**Kick-off: driverless reach truck**

We build driverless warehouse vehicles and sell them through dealers. Their customers want a reach truck that puts pallets into racking by itself, and that a seated person can drive when the job is odd or the network is down. We expect 200 a year.

**Loads**
- 1,600 kg at a 600 mm load centre, up to 4 m; 1,100 kg on the top beam, which needs the forks at 6.3 m.
- EUR pallets, 800 x 1,200 mm, taken from the 800 mm side. On the floor, the whole pallet must go down ahead of the truck's legs.
- 15 pallets an hour to the top beam; at least 1.1 m/s laden.

**Buildings**
- Doors and beams at 3.5 m. Under those beams the forks must still rise to 2 m.
- At most 1.5 m wide, and 2.9 m long over the forks when travelling.
- At most 4.2 t unladen, for older floors.
- Dry, level halls, 5 to 40 °C, with people on foot in the same aisles.

**Must fit**
- Customers' 48 V battery trolleys: case to DIN 43531 C, 1,223 x 357 x 798 mm, changed from the side.
- Forks that dealers stock: ISO 2328 class 2A, 407 mm over the bars.

**Standards**
- ISO 3691-4 for driverless trucks. ISO 22915-3 for stability, which asks for a 4 % slope with the load raised and reached out.

**Service**
- Dealers' mechanics work on site. A load wheel must come off with hand tools, and one action must isolate the battery.

**Money**
- Works cost below €55,000 a truck, and no more than €50,000 for tooling of our own parts. Processes and suppliers are open.

## Design

**Where the load hangs**

The stability case comes first: 1,600 kg, raised and reached out. To set a pallet down ahead of the legs, the fork face must pass the leg tips. I put the load axle 1,385 mm ahead of the steering axis and the leg tips, with guard and screw heads, at 1,616 mm. Retracted, the fork face stands at 1,171 mm, so it needs 445 mm of travel. I take 534 mm.

Either the forks reach out on a scissor, or the whole mast rolls forward. A scissor leaves the mast fixed, but puts the load 876 + 534 = 1,410 mm from the mast channels. That is 22 kNm. A moving mast keeps the load at 876 mm and 13.7 kNm in every position. I choose the moving mast, and accept a carriage in the legs and a hose loop under the battery.

Reached out, the load centre lies 920 mm ahead of the load axle: 1,600 x 0.92 = 1,470 kg m to hold down. To stay well inside the length limit I use weight rather than a longer chassis. A lithium iron phosphate pack weighs only 260 kg, so its case is of 20 and 25 mm plate, adding about 430 kg. Flame-cut slabs fill the rear corners and the space behind the drive wheel, and another forms a beam at the bulkhead. Even the valve shelf is a 70 mm slab.

**Seven metres under a 3.5 m door**

With an outer mast 2,930 mm high, one moving stage plus a 2:1 chain lift gives 2,330 + 2,300 = 4,630 mm. That misses the top beam. Two moving stages give 2 x 2,330 + 2,300 = 6,960 mm, which puts the forks at 7,015 mm.

A central 60 mm ram lifts the carriage through two chains first; two 42 mm rams then raise the stages. Taking 300 kg for carriage and forks, 275 kg for the inner stage and 285 kg for the middle one, the free lift needs 2 x 1,900 x 9.81 / 2,827 mm² = 132 bar. The main lift needs (285 + 2 x 2,175) x 9.81 / 2,771 mm² = 164 bar. The lower pressure moves first, empty at 21 against 51 bar, so the forks pass 2 m before the mast grows. Whether cold oil in the long hose calls for a sequence valve must be worked out.

The channels are one rolled S355 section, 140 x 55 x 16 mm, used for all six mast channels and both leg rails. One stock section and one main roller size serve the cost aim. With the carriage's own weight, the inner pair carries 14.3 kNm / 242 cm³ = 59 MPa.

The main rods stand 2,700 mm out at full height. Pinned at both ends, a 42 mm rod buckles at 43 kN; with 1,300 kg aloft it carries 20 kN. This holds only if the tube cannot bow too, so two stays screw each tube to the outer stage.

**What each motion needs**

- *Travel.* Rolling 5.2 t at 2 % takes 1,020 N x 0.18 m = 184 Nm at the 360 mm wheel. A 6.5 kW motor through 20:1 gives 740 Nm at 1.5 m/s. It stands fixed on the deck while the gearbox and its wheel swivel below it, so no cable crosses the steering joint.
- *Steering.* Unladen, about 21 kN rest on the 130 mm tyre, and scrubbing on the spot takes roughly 0.5 x 21,000 x 0.0325 = 340 Nm. A 0.6 kW motor, a 40:1 planetary and a 96:20 gear pair give 330 Nm continuously and 500 Nm at peak, so turning at a standstill draws on the peak. A sealed four-point bearing carries the wheel.
- *Reach.* Three tonnes at 6 % for rolling and slope need 1.8 kN; the 50/32 mm cylinder gives 20 kN on its weaker side. Front rollers carry about 26 kN each.
- *Lifts.* At 180 bar the main rams give 49.9 kN against 45.5 kN. Friction must fit into that gap, or the relief valve be set higher. The free ram gives 25.4 kN at the forks against 18.6 kN.
- *Tilt.* The load is 748 mm ahead of the pivot: 11.7 kNm, plus about 0.5 for forks and frame. A 63 mm cylinder on a 245 mm lever gives 13.7 kNm. Only the forks and their frame tilt, so the mast stays upright.
- *Side shift.* Greased acetal pads see about 100 kN in all; at 0.15 friction that is 15 kN, against 26.5 kN.

A load wheel can carry 26 kN on its stub axle. At the inner bearing seat, 41 mm from the wheel's middle, this bends the 40 mm shaft to 170 MPa. The shoulder there is drawn sharp; it needs a radius and a fatigue sum.

**Plate, bar and few tools**

At 200 a year, €50,000 of tooling excludes pressed bodywork and large castings. Chassis, guard, reach carriage and mast are laser-cut or flame-cut plate and sawn bar, MAG welded and painted. This asks for flat parts, rolling about one axis only and square edges that meet with room for a fillet. Plates that a hand meets get a 0.3 mm edge break, at the price of bench work.

Where a shape must be hollow or domed, I use cheap moulds: a rotomoulded HDPE tank and vacuum-formed ABS covers. Wheel hubs are sand-cast iron, then turned. Pins are 42CrMo4; the pivot and tilt pins are hardened and drilled for grease. Motors, gearbox, cylinders, chains, rollers, valves, forks and sensors are bought.

The tank is filled to 23 l. Full lift draws 6.5 + 3.2 = 9.7 l, and the return diffuser stays covered. One lift takes about 17 s and a reach stroke 2.7 s. Fifteen pallets an hour with four strokes each keep the pump busy for about 12 % of the time, against its 15 % rating. No oil cooler is drawn; a heat balance must show whether it needs one.

**People in the aisle**

Seven safety scanners look out: two at the rear corners, two through the leg sides, two at the leg tips and one on the reach carriage. The six low ones share a plane 100 mm above the floor, so skirt, legs and guards are slotted there. A switch edge gives 40 mm of stroke. From 0.2 m/s at 1 m/s² the truck stops in 20 mm, after 5 mm to switch. The other 15 mm leave controller and brake 75 ms to act, which is to be tested. Four stop buttons, the edge and the scanners feed a two-channel controller that drops contactor and brake. A blue reset button sits outside on the far wall, beside the console and 1,205 mm up. On the console's top a seated driver could press it without seeing the whole bay; here it is meant for someone on foot beside the truck, though a driver who leans over the wall can still reach it.

**Lines to the forks**

Three hoses and a cable run to the forks over two pulleys, one on the middle stage and one on the crosshead. A fourth hose leaves for the free-lift ram after the first. Each has its own groove, and all centrelines run at 90 mm radius, so no line is dragged against another. The hoses' least bend radius is 50 mm.

**Building and servicing it**

The chassis is welded with its stub axles, then takes load wheels, drive unit, tank, power panel and pump. The welded guard is bolted on. The reach carriage rolls in from the front and the wheel guards close the rails. The mast is craned on complete, then carriage, crosshead, forks, sensors and battery follow; covers go on last.

For a load wheel, a mechanic removes four M12 guard screws and one M12 axle screw, and draws the wheel off sideways with a hand puller, as the bearings sit on the axle with 0.02 mm of grip. The battery plug has a pull handle in the open foot well.

**Check against the brief**

- 1,600 kg to 4 m, and 1,100 kg at 6.3 m: to be tested. I would rate it at 1,600 kg to 4.5 m and 1,300 kg at full height. My estimates are slopes of 4.3 and 4.1 % against the required 4 %, the thinnest margin here. They rest on estimated masses: once the truck is weighed I must rework them with the mast's bending, and add ballast if they fall short. ISO 22915-3's sideways tests aren't worked out yet. The controller weighs each load and enforces both limits.
- Pallet ahead of the legs: met, by 89 mm with level forks and about 75 mm tilted forward.
- EUR pallet: met with the forks set by hand in the bar's inner notches, 370 mm between centres; in the outer ones they would hit the pallet's outer blocks. The 920 mm between the legs leave 60 mm a side.
- 3.5 m beams: met at 3.15 m, also with the forks at 2 m. A tall load needs its own check.
- Width: met, 1.354 m over the bumper, of 1.5 m. Length: met, 2.56 m of 2.9 m.
- Mass: met, under 4.2 t. The specification is 3,190 kg; my sum of the pieces is nearer 3,640 kg and must be weighed.
- 1.1 m/s laden: met, 1.5 m/s at the motor's rated speed, with four times the torque that a level floor needs.
- 15 pallets an hour: not shown. Pump duty allows it, but 240 s a pallet must also cover driving and docking, over distances to be asked of the buyer. Oil temperature at 40 °C is to be tested.
- Battery case and fork bars: met, 1,223 x 357 x 798 mm and 407 mm. The case slides out sideways 292 mm up; customers must tell us their trolleys' height.
- Stock forks: not shown. The drawn ones have sensor pockets and a 121 mm drop, where class 2A has 76 mm; bars and sensors must be reworked to suit.
- Battery isolation: met. Wheel change with hand tools: to be tested, because of the bearings' grip.
- Seated driver: seat, wheel, pedals and levers are drawn; driving with the network down is to be tested.
- ISO 3691-4: not met yet, and the rest is to be tested. The bay between the legs is fenced by the scanners' fields, not scanned itself. Someone already inside could be crushed, so the controller blocks retracting and lowering at every start, and whenever someone has broken that fence, until a person outside who sees the bay empty presses the reset button; this must be tested before release. The button is only 200 mm behind the battery's front, so an arm from the bay can still reach round to it. It is also only 52 mm below the wall's top, so a driver can reach over from the cab without seeing the whole bay. A guard or a place that prevents both has to be worked out, and the model doesn't have it.
- Cost and tooling: not costed; quotes are needed to hold against €55,000 and €50,000. The common section, cut plate and cheap moulds serve them.

One limit falls to software: the fork frame has 46 mm a side between the legs but shifts by 80 mm, so the controller reads the shift sensor and centres the frame before it comes down or is drawn back between them, also when a driver works the levers.

design.py (build123d, millimetres) builds the pieces and their assembly, and ends with product, the parts list, where each made piece names the folder of its shop programs. Part 1 of 6:

FILE: design.py
"""Driverless moving-mast reach truck, 1.6 t at 600 mm, three-stage mast.

x runs along the forks from the steering axis, the driver faces +y. 
Mast and carriage sizes are given with the forks lowered, and with x from the middle of the mast channels."""

import math
from itertools import accumulate

from build123d import *


# Body
WHEELBASE, HALF, REAR, REAR_R, CORNER_R = 1385, 617, -210, 1100, 200
CLEARANCE, SKIRT_LOW, BASE_TOP, STEP, WAIST = 75, 55, 225, 470, 1097
SKIRT_T, SHELL_T, PLATE_T, SLAB_T = 15, 10, 20, 25
EDGE_BREAK = 0.3  # on the cut edges of plates that a hand meets
BULKHEAD_X, BODY_FRONT, BAY_HALF = 360, 380, 235
SWEEP_NEAR = [(-915, WAIST, 260), (-700, 922, 900), (-440, 705, 900), (-215, STEP, 160)]  # (round the hull, height, radius)
SWEEP_FAR = [(400, STEP, 60), (520, 760, 300), (700, 922, 900), (915, WAIST, 260)]
SCAN_Z, SCANNER, SCANNER_TOP = 100, (15, 490), 150
SCAN_SLOT, SKIRT_SLOT = (SCAN_Z - 11, SCAN_Z + 13), (100, 880)  # in height, and round the hull
SCANNER_SCREWS = [(x, y) for x in (-45, 45) for y in (-45, 45)]
HOSE_WINDOW, PLUG_WINDOW, CROSS_BEAM = (202, 423, 200, 270), (260, 340, 615, 780), (160, 240)
WEIGHT_FRONT, WEIGHT_H, FAR_WEIGHT_H, WEIGHT_GAP = -35, 200, 130, 3  # one slab in the near corner, two in the far one
WEIGHT_STEPS = [(3, -338), (80, -450)]  # the near weight's corners beside the tank's sump and the pump
WEDGE, WEDGE_Z, WEDGE_H, SWIVEL_ROOM = (-50, 100), 120, 160, 395  # the weights behind the drive wheel, and the circle that they leave it
BUMPER_END, BUMPER_OUT, BUMPER_LIP, BUMPER_ROWS = 1060, 60, 14, (150, 70)
BUMPER_STATIONS = [s * way for way in (-1, 1) for s in (200, 640, 960)]
BUMPER_LEG_X, EDGE_LEAD_X, RAIL_SEAM_X, RAIL_GAP = (620, 1000), 130, 95, 3

# Legs and wheels
CHANNEL_W, CHANNEL_H, CHANNEL_T = 140, 55, 16  # one rolled section for legs and mast
LEG_IN, LEG_BOX_END, LEG_TIP, LEG_HIGH = 460, 1200, 1600, 310
LEG_BACK, RAIL_Z = LEG_IN + CHANNEL_H, CLEARANCE + CHANNEL_W / 2
AXLE_Y, WHEEL_Y, GUARD_Y, GUARD_T, GUARD_Z = LEG_BACK + PLATE_T, 588, 646, 8, 151
GUARD_H, GUARD_STEP, GUARD_SCREW_X, GUARD_SCREW_Z = 178, (1275, 18), 1125, (-45, 45)
NOSE_Z, NOSE_SCREWS, LEG_SCANNER, LEG_SCANNER_SCREWS = 165, [(552, 205), (592, 205)], (1565, 581), [(25, -37), (25, 37)]
DUCT_X, DUCT, LEAD_HOLE = (1150, 1515), (40, 20), 14
LEAD_PLATE, LEAD_TOP, LEAD_BULKHEAD = (1555, BASE_TOP + DUCT[1] / 2), (1075, 560), [(586, 195), (586, 150)]  # the scanners' leads pass here
SIDE_SCANNER, SIDE_SLOT, SOLE = (520, 570), (420, 830), (570, SCAN_SLOT[1] + 2)  # a scanner looks out of each leg, under its sole
RAIL_END = 1570  # past it the leg scanners look across the mouth of the bay
LOAD_D, LOAD_W, LOAD_RIM, DRIVE_D, DRIVE_W, DRIVE_RIM = 285, 100, 225, 360, 130, 280
ROLLER_D, ROLLER_BORE, STUB_D, STUB_BORE, STUB_SHOULDER = 107.3, 45, 40, 28, 10  # rollers are picked by grade for 0.7 of play
SIDE_ROLLER = 33.8  # from the hub's back, set to the web within +-2; the ring stays 2.2 clear of it

# Drive and steering
DECK_Z, HEAD_Z, LAY_Y = STEP - SLAB_T, 410, 100
MODULE, RING_TEETH, PINION_TEETH, GEAR_W, BACKLASH, RING_BORE = 3, 96, 20, 30, 0.2, 230
STEER_Y = -MODULE * (RING_TEETH + PINION_TEETH) / 2
MOTOR_H, BRAKE_H, STEER_H, SPIGOT_D, STEER_SPIGOT_D = 290, 50, 250, 100, 70
STEER_SCREWS = [(x, y) for x in (-43, 43) for y in (-43, 43)]
SLEWING_DOWEL, INPUT_BORE, SHAFT_PLAY = (72, 0), (385, 408), 2  # the play takes up the deck plate's tolerance

# Hydraulics and power
PUMP, PUMP_SHELF_Z, PUMP_Z, PUMP_MOTOR_H = (55, -400), 385, 422, 318
SHELF_POSTS, SHELF_POST_W = [(-52, -270), (-52, -465), (124, -592)], 30
TANK, TANK_SIZE, TANK_WALL, TANK_R, FLOOR_Z = (261, -432), (198, 284, 385), 5, 14, 87
SUMP, TANK_STEP_X = (-25, -330, -240, 295), 245  # the tank's low end under the pump: its rear, two sides and top
FILTER_AT, FILLER_AT = (214, -385), (208, -533)  # open to the top, between pump motor and inverters
SUCTION_Z, PRESSURE_Z, STRAP_Y, STRAP_Z, ELBOW = 135, 318, -467, 495, (117, -5)
SUCTION_BORE, SUCTION_D, SUCTION_R, SPIGOT_L, PUMP_INLET, DOWN_PIPE = 25, 33, 38, 24, 139, 345
TANK_NECKS, SEAL_GAP, SEAL_T = {"Filter": 60, "Filler": 40, "Strainer": 30}, 2.5, 3
VALVE, VALVE_Z, VALVE_SHELF_T, VALVE_SHELF_FRONT = (40, 410), 262, 70, 155
VALVE_SCREWS = [(x, y) for x in (-35, 35) for y in (-125, 125)]
PANEL_X, PANEL_FRONT, PLUS_Z, MINUS_Z, INVERTER_Z = 350, 280, 700, 650, 675
INVERTER_Y, CONTACTOR_Y, FUSE_Y = (-500, -330), -200, -90
PANEL_SCREWS = [(y, z) for y in (-415, -150) for z in (575, 825)]
INVERTER_SCREWS = [(u, v) for u in (-62, 62) for v in (-107, 112)]
INVERTER_PORTS = {"feedback": -52, "bus": -12}
SWITCHGEAR_SCREWS = [(0, -70), (0, 70)]
MODULE_SCREWS = [(0, -88), (0, 88)]
STEER_DRIVER, PLUG_Y, PLUG_Z, BMS_UP = (270, -130), 300, 675, 75
FAN, FAN_D, FAN_T, FAN_PLATE, CABLE_WAYS = (180, 640), 172, 51, (80, 760), [(315, PLUG_Z + dz) for dz in (-28, 28)]

# Battery case, DIN 43531 C
CASE_X, CASE_HALF, CASE_Z, CASE_RIM = (385, 742), 611.5, (292, 1090), 1030
CASE_MID, CASE_W = sum(CASE_X) / 2, CASE_X[1] - CASE_X[0]
CASE_PLAY, BATTERY_RAIL_X = 2, (BODY_FRONT, 650)
BEARER_Y = CASE_HALF + CASE_PLAY - 15
LID_SCREWS = [(x * (CASE_W - PLATE_T) / 2, y) for x in (-1, 1) for y in (-450, 450)]
PACK_SCREWS = [(x, y) for x in (-100, 100) for y in (-560, 560)]
RETAINER_SCREWS = [(-110, 258), (110, 258)]
CHARGE_Z = 800

# Guard and cab
ROOF_TOP, ROOF_DEEP, ROOF_FALL, ROOF_FRONT, ROOF_R, ROOF_BAR_X = 2110, 115, 3, 445, 125, -45
POST, POST_SLOT, POST_BOLTS = (440, 690), (530, 625), [(-720, 938), (-500, 755), (560, 796), (720, 938)]
SLAT_Y = [150 * k for k in range(-3, 4)]
CONSOLE_X, CONSOLE_TOP, CONSOLE_HUMP, TROUGH_T, COVER_T = (300, 665), 1257, 78, 4, 3.2
COVER_SIDE = 2.9  # the drawn sides thin out
RIM_SPARE = 0.08  # the dash cover's rim comes off its tool this much thicker
CONSOLE_MID, TROUGH_Z = sum(CONSOLE_X) / 2, WAIST + TROUGH_T
CONSOLE_SCREWS = [(x, y) for x in (-162, 162) for y in (-480, 0, 480)]
TROUGH_SCREW_Y, TRUNK = (-470, -160, 160, 470), (334, 560)
LEVERS_Y, STOP_Y, KEY_Y, ARMREST_Y = 130, 330, 430, -230
SIDE_STOP, REAR_STOP = (570, 1180), (485, 1330)  # (y, z) on the console's front, and (round the hull, z) on the far post
RESET_AT = (1195, 1205)  # (round the hull, z) on the far wall, beside the console
BUTTON_PLATE_T, WALL_SCREWS = 3, [(566, 1130), (648, 1130)]
CONVERTER, SAFETY, SAFETY_PORTS, BUS_BOARD = (585, -430), (585, -180), [(30 * k, z) for k in range(-2, 3) for z in (68, 100)], (540, 200)
BUS_BOARD_SIZE, IO_BOARD_SIZE, BOARD_T, BOARD_LIFT = (90, 220), (130, 100), 1.6, 12
HOOD_TOP, HOOD_Y, SEAT = 870, 135, (110, -170)
HOOD_SCREWS = [(342, y) for y in (-460, -190, 80)]
SEAT_SCREWS = [(x, y) for x in (-130, 130) for y in (-170, 170)]
CAB_FLOOR, FLOOR_SCREWS = STEP + 6, [(-100, 200), (300, 200), (160, 590), (260, 590)]
PEDALS, DASH_SCREWS, DASH_BOLT, DASH_T = [(40, 370), (230, 370)], [(60, 450), (290, 450)], (283, 1012), 4
DASH, DASH_TOP, DASH_HUMP, HELM = (142, 440), 1049, 60, (95, 420)
DASH_COVER_SCREWS = [(x, y) for x in (-142, 142) for y in (-90, 90)]
CARRIER_Y, BOX_DEEP, BOX_T = -497, 120, 2
CONTROL_BOX, CONTROL_SIZE, LAMP_BOX, LAMP_SIZE = (259, 1768), (394, 200), (536, 1836), (121, 328)
CONTROL_SCREWS, LAMP_BOX_SCREWS = [(-170, 0), (170, 0)], [(-25, -60), (-25, 45)]
GLAND_X, GLAND_DEEP, LAMP_Z, COVER_POST = (-150, -60), 70, (101, -5, -109), (10, 78)
IO_BOARD, COMPUTER, COMPUTER_SCREWS = (-90, 25), (105, 0), [(0, -78), (0, 78)]
CAMERA, WORK_LAMP, TOP_SENSOR = (-145, 0), (-85, -370), (-105, 300)
ROOF_UNIT_SCREWS = [(0, -38), (0, 38)]
DISPLAY, DISPLAY_SCREWS = (385, 1830), (-40, 40)

# Reach carriage
MAST_X, REACH, CHEEK_Y, RIB_X = 895, 534, 430, 815
CHEEK_OUT, REACH_ROLLER_X, REACH_FLOOR = CHEEK_Y + SLAB_T, (450, 985), (85, 110)
RAM_Y, RAM_Z, RAM_EYE_X = 300, 150, 660
RAM_PIVOT, RAM_BLOCK_Y, RAM_SCREW_Z, REACH_PORT_X, REACH_PORT_TURN = 25, 57.5, (-30, 30), (235, 270), 30
RAM_SCREWS = [(way * RAM_BLOCK_Y, z) for way in (-1, 1) for z in RAM_SCREW_Z]
PORT_D, PORT_H = 22, 12  # the boss of a cylinder's port
PIN_BLOCK, PIN_Z, FOOT_Z, CAP_SCREW_X, TRUNNION_SEAT = (170, 70, 200), 1390, 280, (-50, 50), (60, 45)
MANIFOLD, REACH_CLAMP = (600, 0), (160, 236)
PIPE_D, PIPE_WALL, PIPE_R, UNION_L, UNION_CONE, FERRULE_L = 12, 1.5, 36, 11, 7, 45  # 24 degree cone unions, ISO 8434-1 L
HOIST_HOLE = (944, 760)
POD, POD_SIZE, HEIGHT_WIRE, REACH_WIRE = (960, 430), (190, 172), (95, 500), (395, 150)

# Mast, 6960 of lift
MAST_TOP, MAIN_STROKE, FREE_STROKE, MAIN_UP = 2930, 2330, 1150, 900
OUTER_Y, MIDDLE_Y, INNER_Y, CARRIAGE_Y = 370, 310, 250, 190  # backs of the channels
END_SCREWS = [(-58, 9), (58, 9)]  # in the end of a channel
SLING_X, SLING_Z = -32, 2890  # holes by which the stages hang for painting
OUTER_Z, MIDDLE_Z, INNER_Z, INNER_TOP = 95, 113, 146, 2940  # their lower ends
MIDDLE_FOOT_T, INNER_FOOT_T, SHIM_T, MAIN_RAM_D, FREE_RAM_D, FREE_BARREL_D = 15, 30, 1, 42, 60, 72
MIDDLE_ROLLER, INNER_ROLLER, CARRIAGE_ROLLERS = 155, 185, (210, 580)
HEAD_ROLLER, HEAD_ROLLER_D, HEAD_SCREW_Z, WEAR_PLUG = (8, 2885), 88.4, (-33, 33), (39, 2780)
TRACK_X, TRACK_H, TRACK_Z, TRACK_PLAY = (-52.5, -36.5), 30, 410, 0.3
MAST_BASE_T, BASE_BACK, GUSSET_Y, GUSSET_H = 30, -152, 318, 235
BACK = -CHANNEL_W / 2
TIE_Z, TIE_BACK, TOP_TIE_Z, BAND_Z, INNER_TIE_Z = (1500, 2450), -215, 2670, 2810, 1300
BRACE_Z, BRACE_T, PANE_T, PANE_Z = (1300, 1640), 6, 8, (1615, 2485)
PANE_SCREWS = [(y, z) for y in (-320, 0, 320) for z in PANE_Z]
SIDE_PANE_SCREWS = [(-170, PANE_Z[0]), (-170, PANE_Z[1]), (-115, 1540), (-115, PANE_Z[1])]
MAIN_RAM, MAIN_CHAIN, FREE_X, FREE_CHAIN_Y = (-118, 210), (-100, 285), -33, 62
STAY_BACK, STAY_T, STAY_UP, CHAIN_LUG_T, ANCHOR_STUD = 50, 12, 45, 60, 120
STAY_Z = [z + PLATE_T + STAY_UP for z in TIE_Z]
CHAIN_R, HOSE_R, PULLEY_D = 55, 90, 198
LINES = {"ram A": (89, 9), "ram B": (101, 9), "tilt ram": (115.5, 14), "hub": (128, 5.2), "free ram": (142, 16)}  # y and diameter on the mast
MAST_LINES, FORK_LINES = list(LINES.values()), list(LINES.values())[:-1]
PULLEY_Y, PULLEY_W, HEAD_PULLEY_Y, HEAD_PULLEY_W = 118, 72, 108, 52
PULLEY_GAP, PULLEY_KEEPERS = PULLEY_W + 4, [(-53, 92), (53, 92)]
HOSE_X = FREE_X - HOSE_R
SHEAVE, PULLEY, CROSSHEAD_Z = (MAIN_CHAIN[0] - CHAIN_R, 2843), (HOSE_X - HOSE_R, 3035), 1560
SHEAVE_GAP, SHEAVE_BORE, SHEAVE_SEAT, SHEAVE_BEARING_W, LUG_T = 38, 35, 72, 27, 10  # bearing 3207
CLAMP_HIGH, CLAMP_SCREWS, INNER_CLAMP_Z, CARRIAGE_CLAMP_Z = 24, (-22, 22), 345, 295
LINE_HIGH, MAST_LINE_SCREWS, FORK_LINE_SCREWS = 18, (78, 158), (78, 139)

# Fork carriage, ISO 2328 class 2A
PLATE_X, GUIDE_X, BAR_X, FORK_X = 75, 165, 190, 231
PIVOT, TILT_PIN, TILT, TILT_STROKE, SHIFT = (128, 435), (142, 190), (-2, 4), (-8.6, 17.1), 80
PIVOT_D, TILT_PIN_D, TILT_EYE_W, TILT_BALL_X = 35, 30, 40, 68
TILT_SCREWS = [(y, z) for y in (-52, 52) for z in (-28, 28)]
SHIFT_RAM, SHIFT_FEET, SHIFT_SCREW_Z, SHIFT_PORT_Y = (134, 330), (35, 255), (-30, 30), (65, 225)
GUIDE_HALF, HOOK_Y, NIPPLE_Y, PAD_T, PAD_WEAR, PAD_SCREW_Y = 284, 185, 124, 5, 1.5, (-240, 15, 255)
SHIFT_PLAY = 1.5  # behind the hooks' lips: plate, pads and welds scatter by 1, and the forks' weight keeps the frame on its pads
FRAME_HALF, BAR_Z, BAR_H, LIP = 415, (131, 538), 100, (16, 13)
BAR_HALF = FRAME_HALF - 1.5  # the bars end short of the posts, so that the backrest seats on these alone
FORK_L, FORK_W, FORK_T, FORK_Y, BLADE_Z = 1115, 100, 45, 305, 55
FORK_FACE = FORK_X + FORK_T
TIP_POCKET, TIP_SCREWS, FORK_GROOVE = 9, [(-44, 0), (-32, 0)], 6
BACKREST_TOP, BACKREST_RAIL, BACKREST_SCREW_Z = 1150, 740, (275, 395)
HUB_Z, TILT_SENSOR_Y, SHIFT_SENSOR_Y, SENSOR_Z = 462, -80, 80, 200

PITCH = {3: 0.5, 4: 0.7, 5: 0.8, 6: 1, 8: 1.25, 10: 1.5, 12: 1.75, 16: 2}
CLEAR = {3: 3.4, 4: 4.5, 5: 5.5, 6: 6.6, 8: 9, 10: 11, 12: 13.5, 16: 17.5}
GROOVE = {25: (23.9, 1.2), 30: (28.6, 1.5), 35: (33, 1.5)}  # DIN 471: groove diameter, ring thickness
WASHER, CLINCH_D = {4: (4.3, 9, 0.8), 6: (6.4, 12, 1.6)}, 5.4  # ISO 7089; the hole for an M4 clinch nut
UP, DOWN, FORE, AFT, FAR, NEAR = (0, 0, 1), (0, 0, -1), (1, 0, 0), (-1, 0, 0), (0, 1, 0), (0, -1, 0)
PIN_PLAY, END_PLAY, SEAT_GRIP, GREASE_WAY, CUT = 0.04, 0.5, 0.03, 3.5, Mode.SUBTRACT

# A plan is the x of its middle, then (length, radius) of each stretch toward +y; -y is its mirror.
LAND = 16  # a flat where the rolls are reset
REAR_TURN = math.asin((HALF - CORNER_R) / math.hypot(REAR_R - CORNER_R, LAND)) - math.atan2(LAND, REAR_R - CORNER_R)
HULL = (REAR, [(REAR_R * REAR_TURN, REAR_R), (LAND, None), (CORNER_R * (math.pi / 2 - REAR_TURN), CORNER_R), (LEG_TIP, None)])
BOW_END = sum(length for length, _ in HULL[1][:-1])
BROW = (-ROOF_FRONT, [(HALF - ROOF_R, None), (ROOF_R * math.pi / 2, ROOF_R), (ROOF_R, None)])
ROOF_JOINT_X, ROOF_GAP = ROOF_FRONT - ROOF_R - 30, 0.3
ROOF = Pos(0, 0, ROOF_TOP - HALF * math.tan(math.radians(ROOF_FALL))) * Rot(-ROOF_FALL, 0, 0)


# ---------------------------------------------------------------- places

def at(x=0, y=0, z=0, way=UP, turn=0):
    """A place whose z points along way."""
    across = (0, way[0], 0) if way[0] else (1, 0, 0)
    return Location(Plane((x, y, z), x_dir=across, z_dir=way)) * Rot(0, 0, turn)


def pair(x=0, y=0, z=0, way=UP):
    return [at(x, -y, z, way), at(x, y, z, way)]


def outward(y, *points):
    """Places at each (x, z) on both sides, pointing away from the middle; the near side first."""
    return [at(x, side * y, z, (0, side, 0)) for side in (-1, 1) for x, z in points]


def on(frame, points, z=0):
    return [frame * Pos(u, v, z) for u, v in points]


def moved(points, du=0, dv=0):
    return [(u + du, v + dv) for u, v in points]


def circle(d, count, start=0):
    return [(d / 2 * math.cos(a), d / 2 * math.sin(a)) for a in (math.radians(start + 360 * k / count) for k in range(count))]


def corners(size, inset):
    return [(u * (size[0] / 2 - inset), v * (size[1] / 2 - inset)) for u in (-1, 1) for v in (-1, 1)]


def along(s, z=0, out=0, plan=HULL):
    """The place s round a plan from its middle, pointing outward."""
    x, y, heading, left = plan[0], 0, 0, abs(s)
    for length, radius in plan[1]:
        run = min(left, length)
        if radius:
            end = heading + run / radius
            x, y, heading = x + radius * (math.cos(heading) - math.cos(end)), y + radius * (math.sin(end) - math.sin(heading)), end
        else:
            x, y = x + run * math.sin(heading), y + run * math.cos(heading)
        left -= run
    side = math.copysign(1, s)
    normal = Vector(-math.cos(heading), side * math.sin(heading))
    return Location(Plane(Vector(x, side * y, z) + normal * out, x_dir=Vector(UP).cross(normal), z_dir=normal))


def station(x):
    """How far round the hull the side has this x."""
    return BOW_END + x - along(BOW_END).position.X


def roof_z(y):
    return ROOF_TOP - (y + HALF) * math.tan(math.radians(ROOF_FALL))


# ---------------------------------------------------------------- sketch and solid features

def outline(*points, mode=Mode.ADD):
    """A face through corners (u, v) or (u, v, radius)."""
    ends = []
    for before, corner, after in zip(points[-1:] + points[:-1], points, points[1:] + points[:1]):
        here = Vector(corner[:2])
        if len(corner) < 3 or not corner[2]:
            ends.append([here])
            continue
        back, ahead = (Vector(before[:2]) - here).normalized(), (Vector(after[:2]) - here).normalized()
        half = math.acos(back.dot(ahead)) / 2
        leg, rise = corner[2] / math.tan(half), corner[2] / math.sin(half) - corner[2]
        ends.append([here + back * leg, here + (back + ahead).normalized() * rise, here + ahead * leg])
    edges = []
    for this, following in zip(ends, ends[1:] + ends[:1]):
        edges += [Edge.make_three_point_arc(*this)] if len(this) > 1 else []
        edges += [Edge.make_line(this[-1], following[0])] if (this[-1] - following[0]).length > 1e-6 else []
    add(Face(Wire(edges)), mode=mode)


def symmetric(*points):
    """An outline from its half at +v."""
    outline(*points, *[(p[0], -p[1], *p[2:]) for p in reversed(points)])


def rect(u0, u1, v0, v1, r=0, mode=Mode.ADD):
    outline((u0, v0, r), (u1, v0, r), (u1, v1, r), (u0, v1, r), mode=mode)


def holes(d, *points):
    with Locations(*points):
        Circle(d / 2, mode=CUT)


def keyhole(d, turn):
    """The hole for a cylinder's tube, with a notch that passes its port bosses."""
    with BuildSketch(mode=Mode.PRIVATE) as hole:
        Circle(d / 2)
        rect(0, d / 2 + PORT_H + 2, -PORT_D / 2 - 2, PORT_D / 2 + 2, 3)
    add(hole.sketch, rotation=turn, mode=CUT)


def strip(t, *points):
    """The section of bent sheet along a middle line; a third number is the inside radius of that bend."""
    ways = [(Vector(b[:2]) - Vector(a[:2])).normalized() for a, b in zip(points, points[1:])]
    sides = {1: [], -1: []}
    for point, a, b in zip(points, ways[:1] + ways, ways + ways[-1:]):
        mitre = Vector(UP).cross(a + b) / (1 + a.dot(b))
        for side, line in sides.items():
            corner = Vector(point[:2]) + mitre * (side * t / 2)
            line.append((corner.X, corner.Y, point[2] + t * (a.cross(b).Z * side < 0) if len(point) > 2 else 0))
    outline(*sides[-1], *reversed(sides[1]))


def plan_line(end, out=0, plan=HULL):
    """The edges of a plan from -end to end."""
    lengths, radii = zip(*plan[1])
    marks = sorted(way * s for way in (-1, 1) for s in (*accumulate(lengths[:-1]), end))
    edges = []
    for a, b, curved in zip(marks, marks[1:], radii[:0:-1] + radii):
        points = [along(s, 0, out, plan).position for s in (a, (a + b) / 2, b)]
        edges.append(Edge.make_three_point_arc(*points) if curved else Edge.make_line(points[0], points[2]))
    return edges


def plan_face(out, end=None, plan=HULL):
    edges = plan_line(end or station(BULKHEAD_X), out, plan)
    return Face(Wire([*edges, Edge.make_line(edges[-1] @ 1, edges[0] @ 0)]))


def border(face, line, count):
    """Points along one line of a flat pattern, each with the way into the pattern; at the line's ends this is the mitre."""
    def inward(curve, u):
        return Vector(UP).cross(curve % u) * (1 if face.is_inside(curve @ 0.5 + Vector(UP).cross(curve % 0.5)) else -1)

    def mitre(corner):
        a, b = (inward(other, u) for other in face.edges() for u in (0, 1) if (other @ u - corner).length < 0.01)
        return corner, (a + b) / (1 + a.dot(b))

    return [mitre(line @ 0), *[(line @ (k / count), inward(line, k / count)) for k in range(1, count)], mitre(line @ 1)]


def wrap(flat, t, edge=0, plan=HULL):
    """Rolled plate: a flat pattern (round the plan, height) laid on the plan's outside, cut square to the plate, and chamfered by edge on both faces."""
    box = flat.bounding_box()
    end = max(-box.min.X, box.max.X) + 20
    ring = plan_face(0, end, plan) - plan_face(-t, end + 1, plan)
    blank = Solid.extrude(Pos(0, 0, box.min.Y - 20) * ring.face(), (0, 0, box.size.Y + 40))
    section = ((2 * edge, edge), (0, -edge), (0, edge - t), (2 * edge, -edge - t)) if edge else ((0, 3), (0, -t - 3))  # into the pattern, and out of the plate
    for wire in [flat.face().outer_wire(), *flat.face().inner_wires()]:
        walls = []
        for line in wire.edges():
            count = max(6, int(abs((line @ 1).X - (line @ 0).X) / 12))
            points = border(flat.face(), line, count)
            rails = [Edge.make_spline([along(p.X + inset * n.X, p.Y + inset * n.Y, out, plan).position for p, n in points], parameters=list(range(count + 1))) for inset, out in section]
            walls += [Face.make_surface_from_curves(a, b) for a, b in zip(rails, rails[1:])]
        parts = blank.split(Shell(walls), keep=Keep.ALL)
        blank = max((p for p in parts if p.bounding_box().size.Z < box.size.Y + 10), key=lambda p: p.volume)
    add(blank)


def break_edges(part, t, edge):
    """Chamfers the cut edges on both faces of a plate of thickness t, but for its round holes."""
    if edge:
        chamfer([line for line in part.edges() if abs(line.length - t) > 0.1 and not line.is_closed], edge)


def block(x0, x1, y0, y1, z0, z1, r=0, mode=Mode.ADD):
    """A box, its upright edges rounded by r."""
    with BuildSketch(Plane.XY.offset(z0)) as plan:
        rect(x0, x1, y0, y1, r)
    extrude(plan.sketch, amount=z1 - z0, dir=UP, mode=mode)


def boss(d, z0, z1, *places, mode=Mode.ADD):
    """A round from z0 to z1 along the z of each place."""
    with Locations(*(places or [(0, 0)])), Locations((0, 0, (z0 + z1) / 2)):
        Cylinder(d / 2, z1 - z0, mode=mode)


def bore(d, z0, z1, *places):
    boss(d, z0, z1, *places, mode=CUT)


def tap(d, depth, *places):
    """Blind tapped holes under each place."""
    bore(d, -depth, 0, *places)
    bore(d - PITCH[d], -depth - 3 * PITCH[d], 0, *places)


def sink(d, depth, *places, under=0):
    """Countersunk clearance holes for ISO 10642."""
    with Locations(*places):
        CounterSinkHole(CLEAR[d] / 2, 1.12 * d + under, depth, 90)


def turned(*points, mode=Mode.ADD):
    """A body of revolution about z through (radius, z)."""
    with BuildSketch(Plane.XZ) as section:
        outline(*points)
    revolve(section.sketch, Axis.Z, mode=mode)


def sleeve(inside, outside, z0, z1, edge=0.5):
    a, b = inside / 2, outside / 2
    turned((a + edge, z0), (b - edge, z0), (b, z0 + edge), (b, z1 - edge), (b - edge, z1), (a + edge, z1), (a, z1 - edge), (a, z0 + edge))


def hexagon(flats, z0, z1, place=Location()):
    with BuildSketch(Plane(place).offset(z0)) as section:
        RegularPolygon(flats / 2, 6, major_radius=False)
    extrude(section.sketch, amount=z1 - z0)


def sockets(*places):
    """M12 sockets (IEC 61076-2-101), each mouth at its place, 10 proud of the housing."""
    boss(14, -11, 0, *places)


def teeth(count):
    """An involute spur wheel, 20 degrees, with a tooth on +x."""
    pitch_r, pressure = MODULE * count / 2, math.radians(20)
    base, root, tip = pitch_r * math.cos(pressure), pitch_r - 1.25 * MODULE, pitch_r + MODULE

    def flank_point(r, middle, side):
        roll = math.acos(min(1, base / r))
        half = (math.pi * MODULE / 2 - BACKLASH) / (2 * pitch_r) + math.tan(pressure) - pressure - math.tan(roll) + roll
        return Vector(r * math.cos(middle + side * half), r * math.sin(middle + side * half))

    radii, step, edges = [root + (tip - root) * k / 6 for k in range(7)], 2 * math.pi / count, []
    for k in range(count):
        rising, falling = ([flank_point(r, k * step, side) for r in radii] for side in (-1, 1))
        edges += [Edge.make_spline(rising), Edge.make_line(rising[-1], falling[-1]), Edge.make_spline(falling[::-1]),
                  Edge.make_line(falling[0], flank_point(root, (k + 1) * step, -1))]
    add(Face(Wire(edges)))


def channel(length, *stub_heights):
    """The rolled section along z, its back on y = 0, with holes for welded stubs."""
    block(-CHANNEL_W / 2, CHANNEL_W / 2, 0, CHANNEL_H, 0, length)
    block(CHANNEL_T - CHANNEL_W / 2, CHANNEL_W / 2 - CHANNEL_T, CHANNEL_T, CHANNEL_H, 0, length, mode=CUT)
    for z in stub_heights:
        bore(STUB_D, 0, CHANNEL_T, at(z=z, way=FAR))


def headed_pin(d, grip, tight=0):
    """A pin down from z = 0, its DIN 471 groove beyond the grip; over the length tight it is a press fit."""
    r, groove, far = (d - PIN_PLAY) / 2, GROOVE[d][0] / 2, -grip - END_PLAY - 0.1 - GROOVE[d][1]
    neck = [((d + SEAT_GRIP) / 2, 0), ((d + SEAT_GRIP) / 2, 1 - tight), (r, -tight)] if tight else [(r, 0)]
    turned((0, 5), (d / 2 + 4, 5), (d / 2 + 5, 4), (d / 2 + 5, 0), *neck, (r, -grip - END_PLAY), (groove, -grip - END_PLAY), (groove, far),
           (r, far), (r, -grip - 5), (r - 1, -grip - 6), (0, -grip - 6))


def round_the_base(*section, chamber=()):
    """A section (outward, height) led round the hull from leg to leg."""
    end = station(BUMPER_END)
    with BuildSketch(Plane(along(end).position, x_dir=FAR, z_dir=FORE)) as profile:
        outline(*section)
        if chamber:
            outline(*chamber, mode=CUT)
    sweep(profile.sketch, Wire(plan_line(end)))


def hump(size, top, high, rim, r):
    """A thermoformed cover: a flat rim of the given size, and a crown that rises to the rectangle top."""
    block(-size[0] / 2, size[0] / 2, -size[1] / 2, size[1] / 2, 0, COVER_T)
    for inset, z0, mode in ((0, COVER_T, Mode.ADD), (COVER_T, 0, CUT)):
        foot = (rim - size[0] / 2, size[0] / 2 - rim, rim - size[1] / 2, size[1] / 2 - rim)
        slopes = [math.atan2(high - COVER_T, abs(a - b)) for a, b in zip(foot, top)]
        shifts = [inset * way * (COVER_SIDE / COVER_T - math.cos(slope)) / math.sin(slope) for slope, way in zip(slopes, (1, -1, 1, -1))]
        with BuildPart(mode=Mode.PRIVATE) as crown:
            for z, sides in ((z0, foot), (high - inset, top)):
                with BuildSketch(Plane.XY.offset(z)):
                    rect(*[side + shift for side, shift in zip(sides, shifts)], r - inset / 2)
            loft(ruled=True)
            fillet(crown.edges().group_by(Axis.Z)[-1], 25 - inset)
        add(crown.part, mode=mode)


def box_seam(size):
    """Where a cover's legs end: a narrow one has short legs, to clear the brake's punch."""
    return 0 if size[0] > 1.5 * BOX_DEEP else 28


def box_base(size):
    """Back, top and bottom of a folded box, with two short side flanges for its cover's clinch nuts."""
    w, h, t = size[0] / 2, size[1] / 2, BOX_T
    for plane, half, deep, reach in ((Plane.YZ, h, BOX_DEEP - t - 0.5, w), (Plane.XZ, w, box_seam(size) + 26, h)):
        with BuildSketch(plane) as section:
            strip(t, (t / 2 - half, deep), (t / 2 - half, t / 2, t), (half - t / 2, t / 2, t), (half - t / 2, deep))
        extrude(section.sketch, amount=reach - 2 * t, both=True)
    for u, v in corners(size, t):
        block(u - 2 * t, u + 2 * t, v - 2 * t, v + 2 * t, 0, BOX_DEEP, mode=CUT)
    bore(CLINCH_D, -2 * t, 0, *box_screws(size))


def box_cover(size):
    """Front and ends of a folded box."""
    w, t = size[0] / 2 + BOX_T / 2, BOX_T
    with BuildSketch(Plane.XZ) as section:
        strip(t, (-w, box_seam(size)), (-w, BOX_DEEP - t / 2, t), (w, BOX_DEEP - t / 2, t), (w, box_seam(size)))
    extrude(section.sketch, amount=size[1] / 2, both=True)
    bore(5.5, -t, 0, *box_screws(size))


def box_screws(size):
    """No screw lies in the gap between control box and lamp box."""
    x, v, z = size[0] / 2 + BOX_T, size[1] / 2 - 25, box_seam(size) + 16
    return [at(-x, 50 if size[1] > size[0] else -v, z, AFT), at(-x, v, z, AFT), at(x, -v, z, FORE), at(x, v, z, FORE)][:2 if size == CONTROL_SIZE else 4]


# ---------------------------------------------------------------- chassis, MAG welded

def make_skirt():
    with BuildPart() as part:
        with BuildSketch(mode=Mode.PRIVATE) as flat:
            rect(-station(BODY_FRONT), station(BODY_FRONT), SCAN_SLOT[0], BASE_TOP)
            for way in (-1, 1):
                rect(*sorted(way * s for s in SKIRT_SLOT), SKIRT_LOW, SCAN_SLOT[1], 8, CUT)  # the two scanners' fields meet inside the bumper
        wrap(flat.sketch, SKIRT_T)
        bore(6, -SKIRT_T - 1, 1, *[along(s, BUMPER_ROWS[0]) for s in BUMPER_STATIONS])
        bore(14, -SKIRT_T - 1, 1, at(EDGE_LEAD_X, -HALF, BUMPER_ROWS[0], NEAR))
    return part.part


def make_sill():
    """The skirt's band under the scanners' slots."""  # rolled on its own
    with BuildPart() as part:
        with BuildSketch(mode=Mode.PRIVATE) as flat:
            rect(-station(BODY_FRONT), station(BODY_FRONT), SKIRT_LOW, SCAN_SLOT[0])
        wrap(flat.sketch, SKIRT_T)
        bore(6, -SKIRT_T - 1, 1, *[along(s, BUMPER_ROWS[1]) for s in BUMPER_STATIONS])
    return part.part


def make_body_shell(edge=EDGE_BREAK):
    """The orange wrap: high at the sides, swept down to the step."""
    end = station(BODY_FRONT)
    with BuildPart() as part:
        with BuildSketch(mode=Mode.PRIVATE) as flat:
            outline((-end, BASE_TOP), (-end, WAIST), *SWEEP_NEAR, *SWEEP_FAR, (end, WAIST), (end, BASE_TOP))
        wrap(flat.sketch, SHELL_T, edge)
    return part.part


def make_bulkhead():
    low, high = HALF - SKIRT_T, HALF - SHELL_T
    with BuildPart() as part:
        with BuildSketch(Plane.YZ):
            rect(-low, low, CLEARANCE, BASE_TOP)
            rect(-high, high, BASE_TOP, WAIST)
            rect(*HOSE_WINDOW, 20, CUT)
            rect(*PLUG_WINDOW, 20, CUT)
            with Locations((RAM_Y, RAM_Z)):
                keyhole(76, REACH_PORT_TURN)
            holes(28, REACH_WIRE)
            holes(LEAD_HOLE, *[(way * y, z) for way in (-1, 1) for y, z in LEAD_BULKHEAD])
            holes(12, *moved(RAM_SCREWS, RAM_Y, RAM_Z))
            holes(8, *PANEL_SCREWS, (STRAP_Y, STRAP_Z), DASH_BOLT)
            holes(6, *moved([(0, dz) for dz in CLAMP_SCREWS], *REACH_CLAMP))
        extrude(amount=PLATE_T)
        tap(10, 22, *[at(PLATE_T / 2, y, WAIST) for y in TROUGH_SCREW_Y])
    return part.part


def make_window_liner():
    with BuildPart() as part:
        with BuildSketch(Plane.YZ):
            rect(*HOSE_WINDOW, 20)
            rect(*[side + 3 * way for side, way in zip(HOSE_WINDOW, (1, -1, 1, -1))], 17, CUT)
        extrude(amount=PLATE_T)
    return part.part


def make_ballast_beam():
    """Keeps the drive wheel loaded when the mast reaches out with the rated load."""
    with BuildPart() as part:
        block(-CROSS_BEAM[0], 0, PLATE_T - BAY_HALF, BAY_HALF - PLATE_T, 0, CROSS_BEAM[1])
    return part.part


def make_corner_weight():
    """Counterweight in the far corner."""
    with BuildPart() as part:
        with BuildSketch():
            add(plan_face(-SKIRT_T - WEIGHT_GAP))
            rect(REAR, WEIGHT_FRONT, BAY_HALF, 530, mode=Mode.INTERSECT)
        extrude(amount=FAR_WEIGHT_H / 2, both=True)
    return part.part


def make_near_weight():
    """The counterweight of the near corner reaches round the pump; blind holes clear the scanner's screws."""
    (x0, y0), (x1, y1) = WEIGHT_STEPS
    with BuildPart() as part:
        with BuildSketch():
            add(plan_face(-SKIRT_T - WEIGHT_GAP))
            outline((REAR, -HALF), (x1, -HALF), (x1, y1, 20), (x0, y1, 20), (x0, y0, 10), (WEIGHT_FRONT, y0, 10), (WEIGHT_FRONT, -BAY_HALF), (REAR, -BAY_HALF), mode=Mode.INTERSECT)
        extrude(amount=WEIGHT_H)
        bore(11, 0, 6, *[(x, y) for x, y in moved(SCANNER_SCREWS, SCANNER[0], -SCANNER[1]) if x < x0 or y < y1])
    return part.part


def make_wheel_weight():
    """Counterweight between bay web and skirt, above the scanners' plane; two lie on each other on either side."""
    with BuildPart() as part:
        with BuildSketch():
            add(plan_face(-SKIRT_T - WEIGHT_GAP))
            rect(REAR, *WEDGE, BAY_HALF - PLATE_T, mode=Mode.INTERSECT)
            holes(SWIVEL_ROOM, (0, 0))
        extrude(amount=WEDGE_H / 2, both=True)
    return part.part


def make_bay_floor(edge=EDGE_BREAK):
    with BuildPart() as part:
        with BuildSketch():
            add(plan_face(-SKIRT_T))
            outline((REAR, BAY_HALF), (BULKHEAD_X, BAY_HALF), (BULKHEAD_X, HALF), (190, HALF), (190, 410, 30), (REAR, 410), mode=Mode.INTERSECT)
            holes(6, *[(300, REACH_WIRE[0] + dy) for dy in (-45, 45)])
        extrude(amount=SLAB_T / 2, both=True)
        break_edges(part, SLAB_T, edge)
    return part.part


def make_bay_web():
    skirt, shell = (REAR + REAR_R - math.sqrt((REAR_R - t) ** 2 - BAY_HALF ** 2) for t in (SKIRT_T, SHELL_T))
    with BuildPart() as part:
        with BuildSketch(Plane.XZ):
            outline((skirt, CLEARANCE), (BULKHEAD_X, CLEARANCE), (BULKHEAD_X, DECK_Z), (shell, DECK_Z), (shell, BASE_TOP + 5), (skirt, BASE_TOP))
            rect(60, 335, 130, 410, 40, CUT)
            rect(REAR, -115, *SCAN_SLOT, 8, CUT)
        extrude(amount=PLATE_T / 2, both=True)
    return part.part


def make_drive_deck():
    with BuildPart() as part:
        with BuildSketch():
            add(plan_face(-SHELL_T))
            rect(REAR, BULKHEAD_X, -BAY_HALF, BAY_HALF, mode=Mode.INTERSECT)
            holes(SPIGOT_D, (0, 0))
            holes(STEER_SPIGOT_D, (0, STEER_Y))
            holes(8.2, SLEWING_DOWEL)
            holes(10, *circle(214, 4, 45))
            holes(8, *moved(STEER_SCREWS, 0, STEER_Y))
            holes(6, *FLOOR_SCREWS[:2])
        extrude(amount=SLAB_T)
        tap(4, 8, *on(at(*STEER_DRIVER), MODULE_SCREWS, SLAB_T))
        sink(10, SLAB_T, *on(at(), circle(144, 8, 22.5), SLAB_T))
    return part.part


def make_pump_shelf():
    """Screwed down over the tank's sump."""
    with BuildPart() as part:
        with BuildSketch():
            add(plan_face(-SHELL_T - 2))
            rect(-95, 144, -HALF, -BAY_HALF - 2, mode=Mode.INTERSECT)
            holes(140, PUMP)
            holes(8, *moved(circle(240, 3, 60), *PUMP))
            holes(10.5, *SHELF_POSTS)
        extrude(amount=12)
    return part.part


def make_shelf_post():
    half = SHELF_POST_W / 2
    with BuildPart() as part:
        block(-half, half, -half, half, SCANNER_TOP + 8 + WEIGHT_H - PUMP_SHELF_Z, 0)
        tap(8, 16, at())
    return part.part


def make_valve_shelf():
    """A slab, which is counterweight too."""
    with BuildPart() as part:
        with BuildSketch():
            add(plan_face(-SKIRT_T - WEIGHT_GAP))
            rect(WEIGHT_FRONT, VALVE_SHELF_FRONT, BAY_HALF, HALF, mode=Mode.INTERSECT)
        extrude(amount=VALVE_SHELF_T)
        tap(8, 16, *on(at(*VALVE), VALVE_SCREWS, VALVE_SHELF_T))
    return part.part


def make_scanner_shelf():
    with BuildPart() as part:
        with BuildSketch():
            add(plan_face(-SKIRT_T))
            rect(REAR, SCANNER[0] + 65, SCANNER[1] - 65, HALF, mode=Mode.INTERSECT)
            holes(5, *moved(SCANNER_SCREWS, *SCANNER))
        extrude(amount=4, both=True)
    return part.part


def make_hood_ledge():
    with BuildPart() as part:
        block(-35, 0, -500, HOOD_Y - 10, -12, 0)
        bore(8, -12, 0, *moved(HOOD_SCREWS, -BULKHEAD_X))
    return part.part


def make_floor_ledge():
    with BuildPart() as part:
        block(120, 290, -35, 0, -12, 0)
        bore(6, -12, 0, *moved(FLOOR_SCREWS[2:], 0, SHELL_T - HALF))
    return part.part


def make_post_socket():
    with BuildPart() as part:
        sleeve(16, 36, -60, 0, 1)
    return part.part


def make_leg_channel():
    with BuildPart() as part:
        channel(RAIL_END - BODY_FRONT)
    return part.part


def make_leg_side(edge=EDGE_BREAK):
    with BuildPart() as part:
        with BuildSketch(Plane.XZ):
            rect(BODY_FRONT, LEG_BOX_END, SKIRT_LOW, BASE_TOP)
            rect(*SIDE_SLOT, *SCAN_SLOT, 12, CUT)  # behind the bumper's gap
            holes(6, *[(x, z) for x in BUMPER_LEG_X for z in BUMPER_ROWS])
        extrude(amount=SKIRT_T / 2, both=True)
        break_edges(part, SKIRT_T, edge)
    return part.part


def make_leg_top():
    with BuildPart() as part:
        block(BODY_FRONT, LEG_BOX_END, HALF - SKIRT_T - 130, HALF - SKIRT_T, -5, 5)
        bore(LEAD_HOLE, -5, 5, LEAD_TOP)
    return part.part


def make_leg_duct():
    """Takes the leg scanner's lead past the load wheel."""
    w, h = DUCT[0] / 2, DUCT[1] / 2
    with BuildPart() as part:
        with BuildSketch(Plane.YZ):
            rect(-w, w, -h, h, 3)
            rect(2 - w, w - 2, 2 - h, h - 2, 1, CUT)
        extrude(amount=DUCT_X[1] - DUCT_X[0])
    return part.part


def make_lead_bush():
    r = LEAD_HOLE / 2
    with BuildPart() as part:
        turned((r - 2, -PLATE_T), (r + 0.2, -PLATE_T), (r + 0.2, 0), (r + 2, 0), (r + 2, 2), (r - 2, 2))
    return part.part


def make_leg_sole():
    """Closes the leg's box above the side scanner's plane."""
    half = (HALF - SKIRT_T - LEG_BACK) / 2
    with BuildPart() as part:
        block(SOLE[0], LEG_BOX_END, -half, half, 0, 10)
    return part.part


def make_leg_end():
    """Shuts the leg's box, and leads the load wheel's twist from the wheel plate into all its walls."""
    with BuildPart() as part:
        block(-PLATE_T / 2, PLATE_T / 2, AXLE_Y, HALF - 5, CLEARANCE - 10, BASE_TOP - 5)
    return part.part


def make_scanner_ledge():
    with BuildPart() as part:
        block(-50, 50, 0, 40, 0, 12)
        bore(5, 0, 12, *[(dx, SIDE_SCANNER[1] - LEG_BACK - dy) for dy, dx in LEG_SCANNER_SCREWS])
    return part.part


def fender_outline(low):
    rise = (LEG_HIGH - BASE_TOP) / 100
    start = LEG_BOX_END + max(0, low + 6 - BASE_TOP) / rise
    outline((start, low), (LEG_TIP, low), (LEG_TIP, LEG_HIGH, 12), (LEG_BOX_END + 100, LEG_HIGH, 158), (start, max(low + 6, BASE_TOP)))


def make_wheel_plate():
    with BuildPart() as part:
        with BuildSketch(Plane.XZ):
            fender_outline(CLEARANCE - 10)
            rect(RAIL_END, LEG_TIP + 20, 0, SCAN_SLOT[1], 8, CUT)
            holes(45.5, (WHEELBASE, LOAD_D / 2))
            holes(LEAD_HOLE, LEAD_PLATE)
        extrude(amount=PLATE_T / 2, both=True)
    return part.part


def make_fender():
    with BuildPart() as part:
        with BuildSketch(Plane.XZ):
            strip(GUARD_T, (LEG_BOX_END + 6, BASE_TOP), (LEG_BOX_END + 101.5, LEG_HIGH - 4, 150), (LEG_TIP - 8, LEG_HIGH - 4))
        extrude(amount=(GUARD_Y - AXLE_Y) / 2, both=True)
    return part.part


def make_fender_cheek():
    with BuildPart() as part:
        with BuildSketch(Plane.XZ):
            fender_outline(GUARD_Z + 91)
            holes(LOAD_D + 10, (WHEELBASE, LOAD_D / 2))
        extrude(amount=GUARD_T / 2, both=True)
    return part.part


def make_leg_nose():
    with BuildPart() as part:
        block(-PLATE_T / 2, PLATE_T / 2, AXLE_Y, GUARD_Y - 20, NOSE_Z, LEG_HIGH - GUARD_T)
        bore(12, -PLATE_T, PLATE_T, *[at(0, y, z, FORE) for y, z in NOSE_SCREWS])
        tap(5, 12, *[at(0, LEG_SCANNER[1] + dy, NOSE_Z, DOWN) for _, dy in LEG_SCANNER_SCREWS])
    return part.part


def make_leg_scanner():
    """Hangs by its base, z = 0; it scans 65 from there."""
    with BuildPart() as part:
        block(-30, 30, -30, 30, 0, 46, 6)
        block(16, 34, -44, 44, 0, 4, 3)
        turned((0, 46), (28, 46), (23, 80), (25, 80), (25, 86, 2), (0, 86))
        bore(CLEAR[5], 0, 4, *LEG_SCANNER_SCREWS)
    return part.part


def make_guard_pad():
    with BuildPart() as part:
        sleeve(12, 36, 0, GUARD_Y - HALF, 1)
    return part.part


def make_stub_axle():  # two bearings 6308
    with BuildPart() as part:
        turned((0, -19), (21.5, -19), (22.5, -18), (22.5, 0), (27, 0), (27, 12), (20.01, 12), (20.01, 92), (19, 93), (0, 93))
        tap(12, 26, at(z=93))
    return part.part


def make_battery_bearer():
    with BuildPart() as part:
        block(-CASE_W / 2, CASE_W / 2 + CASE_PLAY, -15, 15, BASE_TOP, CASE_Z[0])
        bore(8, -15, 15, *[at(x, 0, z, FAR) for x, z in RETAINER_SCREWS])
    return part.part


def make_battery_rail():
    """The battery slides sideways on two of these, greased, to and from its changing trolley."""
    with BuildPart() as part:
        block(0, 50, 15 - BEARER_Y, BEARER_Y - 15, -PLATE_T, 0)
    return part.part


def make_battery_stop():
    with BuildPart() as part:
        block(0, PLATE_T, -15, 15, BASE_TOP, CASE_Z[0] + 40)
    return part.part


# ---------------------------------------------------------------- bumper, guards and wheels

def make_far_wheel_guard(edge=EDGE_BREAK):
    """Covers the load wheel and closes the leg's rail."""
    y, x, top, (step, fall) = GUARD_Y + GUARD_T / 2, LEG_TIP + GUARD_T / 2, GUARD_Z + GUARD_H / 2, GUARD_STEP
    with BuildPart() as part:
        with BuildSketch(Plane.XY.offset(GUARD_Z)):
            strip(GUARD_T, (BUMPER_END + 5, y), (x, y, 20), (x, LEG_IN + 2))
        extrude(amount=GUARD_H / 2, both=True)
        with BuildSketch(Plane.XZ.offset(-y)):
            outline((BUMPER_END, top - fall), (step - fall, top - fall, 15), (step, top), (BUMPER_END, top))
        extrude(amount=GUARD_T, both=True, mode=CUT)
        block(LEG_SCANNER[0] - 25, x + GUARD_T, LEG_IN + 14, y + GUARD_T, *SCAN_SLOT, mode=CUT)  # the leg scanner looks out here
        break_edges(part, GUARD_T, edge)
        bore(CLEAR[12], -GUARD_T, GUARD_T, *[at(GUARD_SCREW_X, y, GUARD_Z + dz, FAR) for dz in GUARD_SCREW_Z], *[at(x, *spot, FORE) for spot in NOSE_SCREWS])
    return part.part


def make_wheel_guard(edge=EDGE_BREAK):
    with BuildPart() as part:
        mirror(make_far_wheel_guard(edge), Plane.XZ)
    return part.part


def bumper_screws(z):
    return [along(s, z, 5) for s in (*BUMPER_STATIONS, *[way * station(x) for way in (-1, 1) for x in BUMPER_LEG_X])]

BUMPER_RAIL = [(0, 114), (5, 114), (5, 210), (BUMPER_LIP, 210), (BUMPER_LIP, 217), (6, 222), (0, 222)]
LOWER_RAIL = [(0, SKIRT_LOW), (5, SKIRT_LOW), (5, 83), (BUMPER_LIP, 83), (BUMPER_LIP, 88), (0, 88)]


def make_bumper_rail():
    """The bow round the rear; a straight side rail goes on from each of its ends."""
    with BuildPart() as part:
        round_the_base(*BUMPER_RAIL)
        bore(7.5, -6, 1, *bumper_screws(BUMPER_ROWS[0]))
        split(bisect_by=Plane.YZ.offset(RAIL_SEAM_X), keep=Keep.BOTTOM)
    return part.part


def make_far_side_rail():
    with BuildPart() as part:
        with BuildSketch(Plane.YZ.offset(RAIL_SEAM_X + RAIL_GAP)):
            outline(*moved(BUMPER_RAIL, HALF))
        extrude(amount=BUMPER_END - RAIL_SEAM_X - RAIL_GAP)
        bore(7.5, -6, 1, *bumper_screws(BUMPER_ROWS[0]))
    return part.part


def make_side_rail():
    with BuildPart() as part:
        mirror(make_far_side_rail(), Plane.XZ)
        bore(14, -1, 6, at(EDGE_LEAD_X, -HALF, BUMPER_ROWS[0], NEAR))
    return part.part


def make_lower_rail():
    with BuildPart() as part:
        round_the_base(*LOWER_RAIL)
        bore(7.5, -6, 1, *bumper_screws(BUMPER_ROWS[1]))
    return part.part


def make_switch_edge():
    """Switches after 5 and gives 40 in all: enough to stop from the 0.2 m/s at which the truck docks."""
    with BuildPart() as part:
        round_the_base((5, 116), (BUMPER_OUT, 116, 26), (BUMPER_OUT, 176, 26), (50, 186), (52, 192), (15, 216), (15, 209), (5, 209), (5, 160), (14, 160), (14, 140), (5, 140),
                       chamber=[(17, 119), (BUMPER_OUT - 3, 119, 23), (BUMPER_OUT - 3, 174, 23), (40, 192), (17, 207)])
    return part.part


def make_rubbing_strip():
    with BuildPart() as part:
        round_the_base((5, 50), (BUMPER_OUT - 4, 50, 15), (BUMPER_OUT - 4, 83, 15), (5, 83), (5, 78), (11, 78), (11, 62), (5, 62),
                       chamber=[(14, 53), (BUMPER_OUT - 7, 53, 12), (BUMPER_OUT - 7, 80, 12), (14, 80)])
    return part.part


HUB_FACE, TYRE_GRIP = LOAD_W / 2, 0.08
HUB_BORE = [(40, 18), (45 - SEAT_GRIP / 2, 18), (45 - SEAT_GRIP / 2, HUB_FACE - 1), (46, HUB_FACE)]
HUB_RECESS = [(62, HUB_FACE), (66, 14, 6), (94, 14, 6), (98, HUB_FACE)]
HUB_RIM = [(LOAD_RIM / 2 - 2, HUB_FACE), (LOAD_RIM / 2, HUB_FACE - 2)]


def make_load_hub():
    with BuildPart() as part:
        with BuildSketch(Plane.XZ):
            symmetric(*HUB_BORE, *HUB_RECESS, *HUB_RIM)
        revolve(axis=Axis.Z)
    return part.part


def tyre(d, w, rim):  # the steel band is bored 0.35 under the rim; it is drawn stretched, as one with the tread
    r = (rim - TYRE_GRIP) / 2
    with BuildPart() as part:
        turned((r, -w / 2), (d / 2, -w / 2, 10), (d / 2, w / 2, 10), (r, w / 2))
    return part.part


def make_load_tyre():
    return tyre(LOAD_D, LOAD_W, LOAD_RIM)


def make_drive_tyre():
    return tyre(DRIVE_D, DRIVE_W, DRIVE_RIM)


def ring(inside, outside, width, edge=0.5):
    with BuildPart() as part:
        sleeve(inside, outside, 0, width, edge)
    return part.part


def make_axle_spacer():
    return ring(40.5, 50, 36)


def make_axle_washer():
    with BuildPart() as part:
        boss(52, 0, 6)
        bore(CLEAR[12], 0, 6)
    return part.part


# ---------------------------------------------------------------- drive and steering

WEB_Z = 20 - DRIVE_W / 2
DISH = [(121, DRIVE_W / 2), (118, WEB_Z + 8), (110, WEB_Z)]


def make_drive_hub():
    """z points away from the gearbox."""
    r, w = DRIVE_RIM / 2, DRIVE_W / 2
    with BuildPart() as part:
        turned((31, -w), (r - 2, -w), (r, 2 - w), (r, w - 2), (r - 2, w), *DISH, (30, WEB_Z), (30, 1 - w))
        bore(CLEAR[12], -w, WEB_Z, *circle(110, 6))
    return part.part


AXLE = at(z=DRIVE_D / 2, way=FAR)


def make_gearbox_case():
    with BuildPart() as part:
        boss(276, HEAD_Z - 42, HEAD_Z)
        boss(175.94, HEAD_Z, HEAD_Z + 3)
        boss(180, HEAD_Z - 42, HEAD_Z, (0, LAY_Y))
        block(-55, 55, 72, 150, DRIVE_D / 2, HEAD_Z - 42, 20)
        boss(210, 72, 150, AXLE)
        boss(110, 150, 162, AXLE)
        boss(14, 150, 156, *on(AXLE, circle(180, 8, 22.5)))
        bore(44, 374, INPUT_BORE[1] + 0.2)
        bore(34, INPUT_BORE[1], HEAD_Z + 3)
        bore(20.1, 370, 376)
        bore(164, 374, 392, (0, LAY_Y))
        bore(30.1, 275, 376, (0, LAY_Y))
        bore(40, 245, 276, (0, LAY_Y))
        bore(55.1, 72, 152, AXLE)
        bore(146, 72, 91, AXLE)
        bore(186, 118.4, 138.6, AXLE)
        bore(10, HEAD_Z - 17, HEAD_Z, *circle(206, 8, 22.5))
        bore(8, HEAD_Z - 17, HEAD_Z, *circle(254, 6))
    return part.part


def make_gearbox_input():
    floor, top = INPUT_BORE
    with BuildPart() as part:
        turned((0, 370.1), (10, 370.1), (10, 375), (19.8, 375), (19.8, top), (13, top), (12, top - 1), (12, floor), (0, floor))
        block(0, 15.3, -4, 4, floor, top, mode=CUT)  # keyway DIN 6885
    return part.part


def make_gearbox_layshaft():
    with BuildPart() as part:
        turned((0, 246), (14, 246), (18, 275.9), (15, 275.9), (15, 374.1), (79.8, 374.1), (79.8, 391), (0, 391))
    return part.part


def make_gearbox_output():
    with BuildPart() as part:
        turned((0, 50), (29, 50), (29.97, 51), (29.97, 65), (72, 65), (72, 90), (27.5, 90), (27.5, 118.5), (90, 118.5), (90, 138.5), (27.5, 138.5), (27.5, 151), (0, 151))
        bore(12, 65, 90, *circle(110, 6))
    return part.part


def make_slewing_inner():
    """Its pilot centres it in the deck's bore, and its dowel lines up the screw holes."""
    top, r = DECK_Z - HEAD_Z, SPIGOT_D / 2 - 0.03
    with BuildPart() as part:
        turned((40, 4), (87.9, 4), (87.9, top), (r, top), (r, top + 7), (r - 1, top + 9), (40, top + 9))
        boss(8, top, top + 6, SLEWING_DOWEL)
        bore(10, 4, top, *circle(144, 8, 22.5))
    return part.part


def make_slewing_outer():
    with BuildPart() as part:
        sleeve(176, RING_BORE - 0.1, 0, 31)
        bore(CLEAR[10], 0, 31, *circle(206, 8, 22.5))
        bore(18, 20, 31, *circle(206, 8, 22.5))
    return part.part


def make_ring_gear():
    with BuildPart() as part:
        with BuildSketch():
            teeth(RING_TEETH)
            holes(RING_BORE, (0, 0))
        extrude(amount=GEAR_W)
        sink(8, GEAR_W, *on(at(), circle(254, 6), GEAR_W))
    return part.part


PINION_BORE, KEY_W, KEY_TOP, PINION_RECESS = 22, 6, 13.8, (34, 8)  # key DIN 6885
KEYWAY_W = KEY_W + 0.06  # D10, so that it still takes the key after the quench


def make_steering_pinion():
    with BuildPart() as part:
        with BuildSketch():
            teeth(PINION_TEETH)
            holes(PINION_BORE, (0, 0))
            rect(0, KEY_TOP, -KEYWAY_W / 2, KEYWAY_W / 2, mode=CUT)
        extrude(amount=GEAR_W)
        bore(PINION_RECESS[0], 0, PINION_RECESS[1])
    return part.part


def make_pinion_washer():
    with BuildPart() as part:
        boss(30, 0, 3)
        bore(CLEAR[6], 0, 3)
    return part.part


def motor_frame(d, z0, z1):
    """A laminated stator between end shields, the upper one slotted for air, drawn together by four rods."""
    boss(d - 12, z0, z1)
    boss(d, z0, z0 + 30)
    boss(d, z1 - 70, z1)
    boss(8, z0, z1, *circle(d - 10, 4, 20))
    with Locations((0, 0, z1 - 36)), PolarLocations(d / 2, 20, 9):
        Box(14, 11, 44, mode=CUT)


def make_traction_stator():
    with BuildPart() as part:
        turned((0, -12), (SPIGOT_D / 2 - 1, -12), (SPIGOT_D / 2 - 0.03, -10), (SPIGOT_D / 2 - 0.03, 0), (0, 0))
        boss(232, 0, 15)
        motor_frame(190, 15, MOTOR_H)
        block(80, 220, -20, 20, MOTOR_H - 25, MOTOR_H, 6)
        boss(8, MOTOR_H, MOTOR_H + 18, *[(x, 0) for x in (120, 160, 200)])
        bore(30.1, -12, MOTOR_H)
        bore(CLEAR[10], 0, 15, *circle(214, 4, 45))
        bore(111, 44.9, 230.1)
        bore(6, MOTOR_H - 16, MOTOR_H, *circle(132, 3, 60))
    return part.part


def make_traction_rotor():
    top, (tip, shoulder) = MOTOR_H + BRAKE_H + 18, (z + SHAFT_PLAY - STEP for z in INPUT_BORE)
    with BuildPart() as part:
        turned((0, tip), (11, tip), (11.985, tip + 1), (11.985, shoulder), (15, shoulder), (15, 45), (55, 45), (55, 230), (15, 230), (15, top - 20), (6, top - 20), (6, top), (0, top))
        block(0, 14.9, -3.98, 3.98, tip + 1, shoulder - 2)  # key DIN 6885
    return part.part
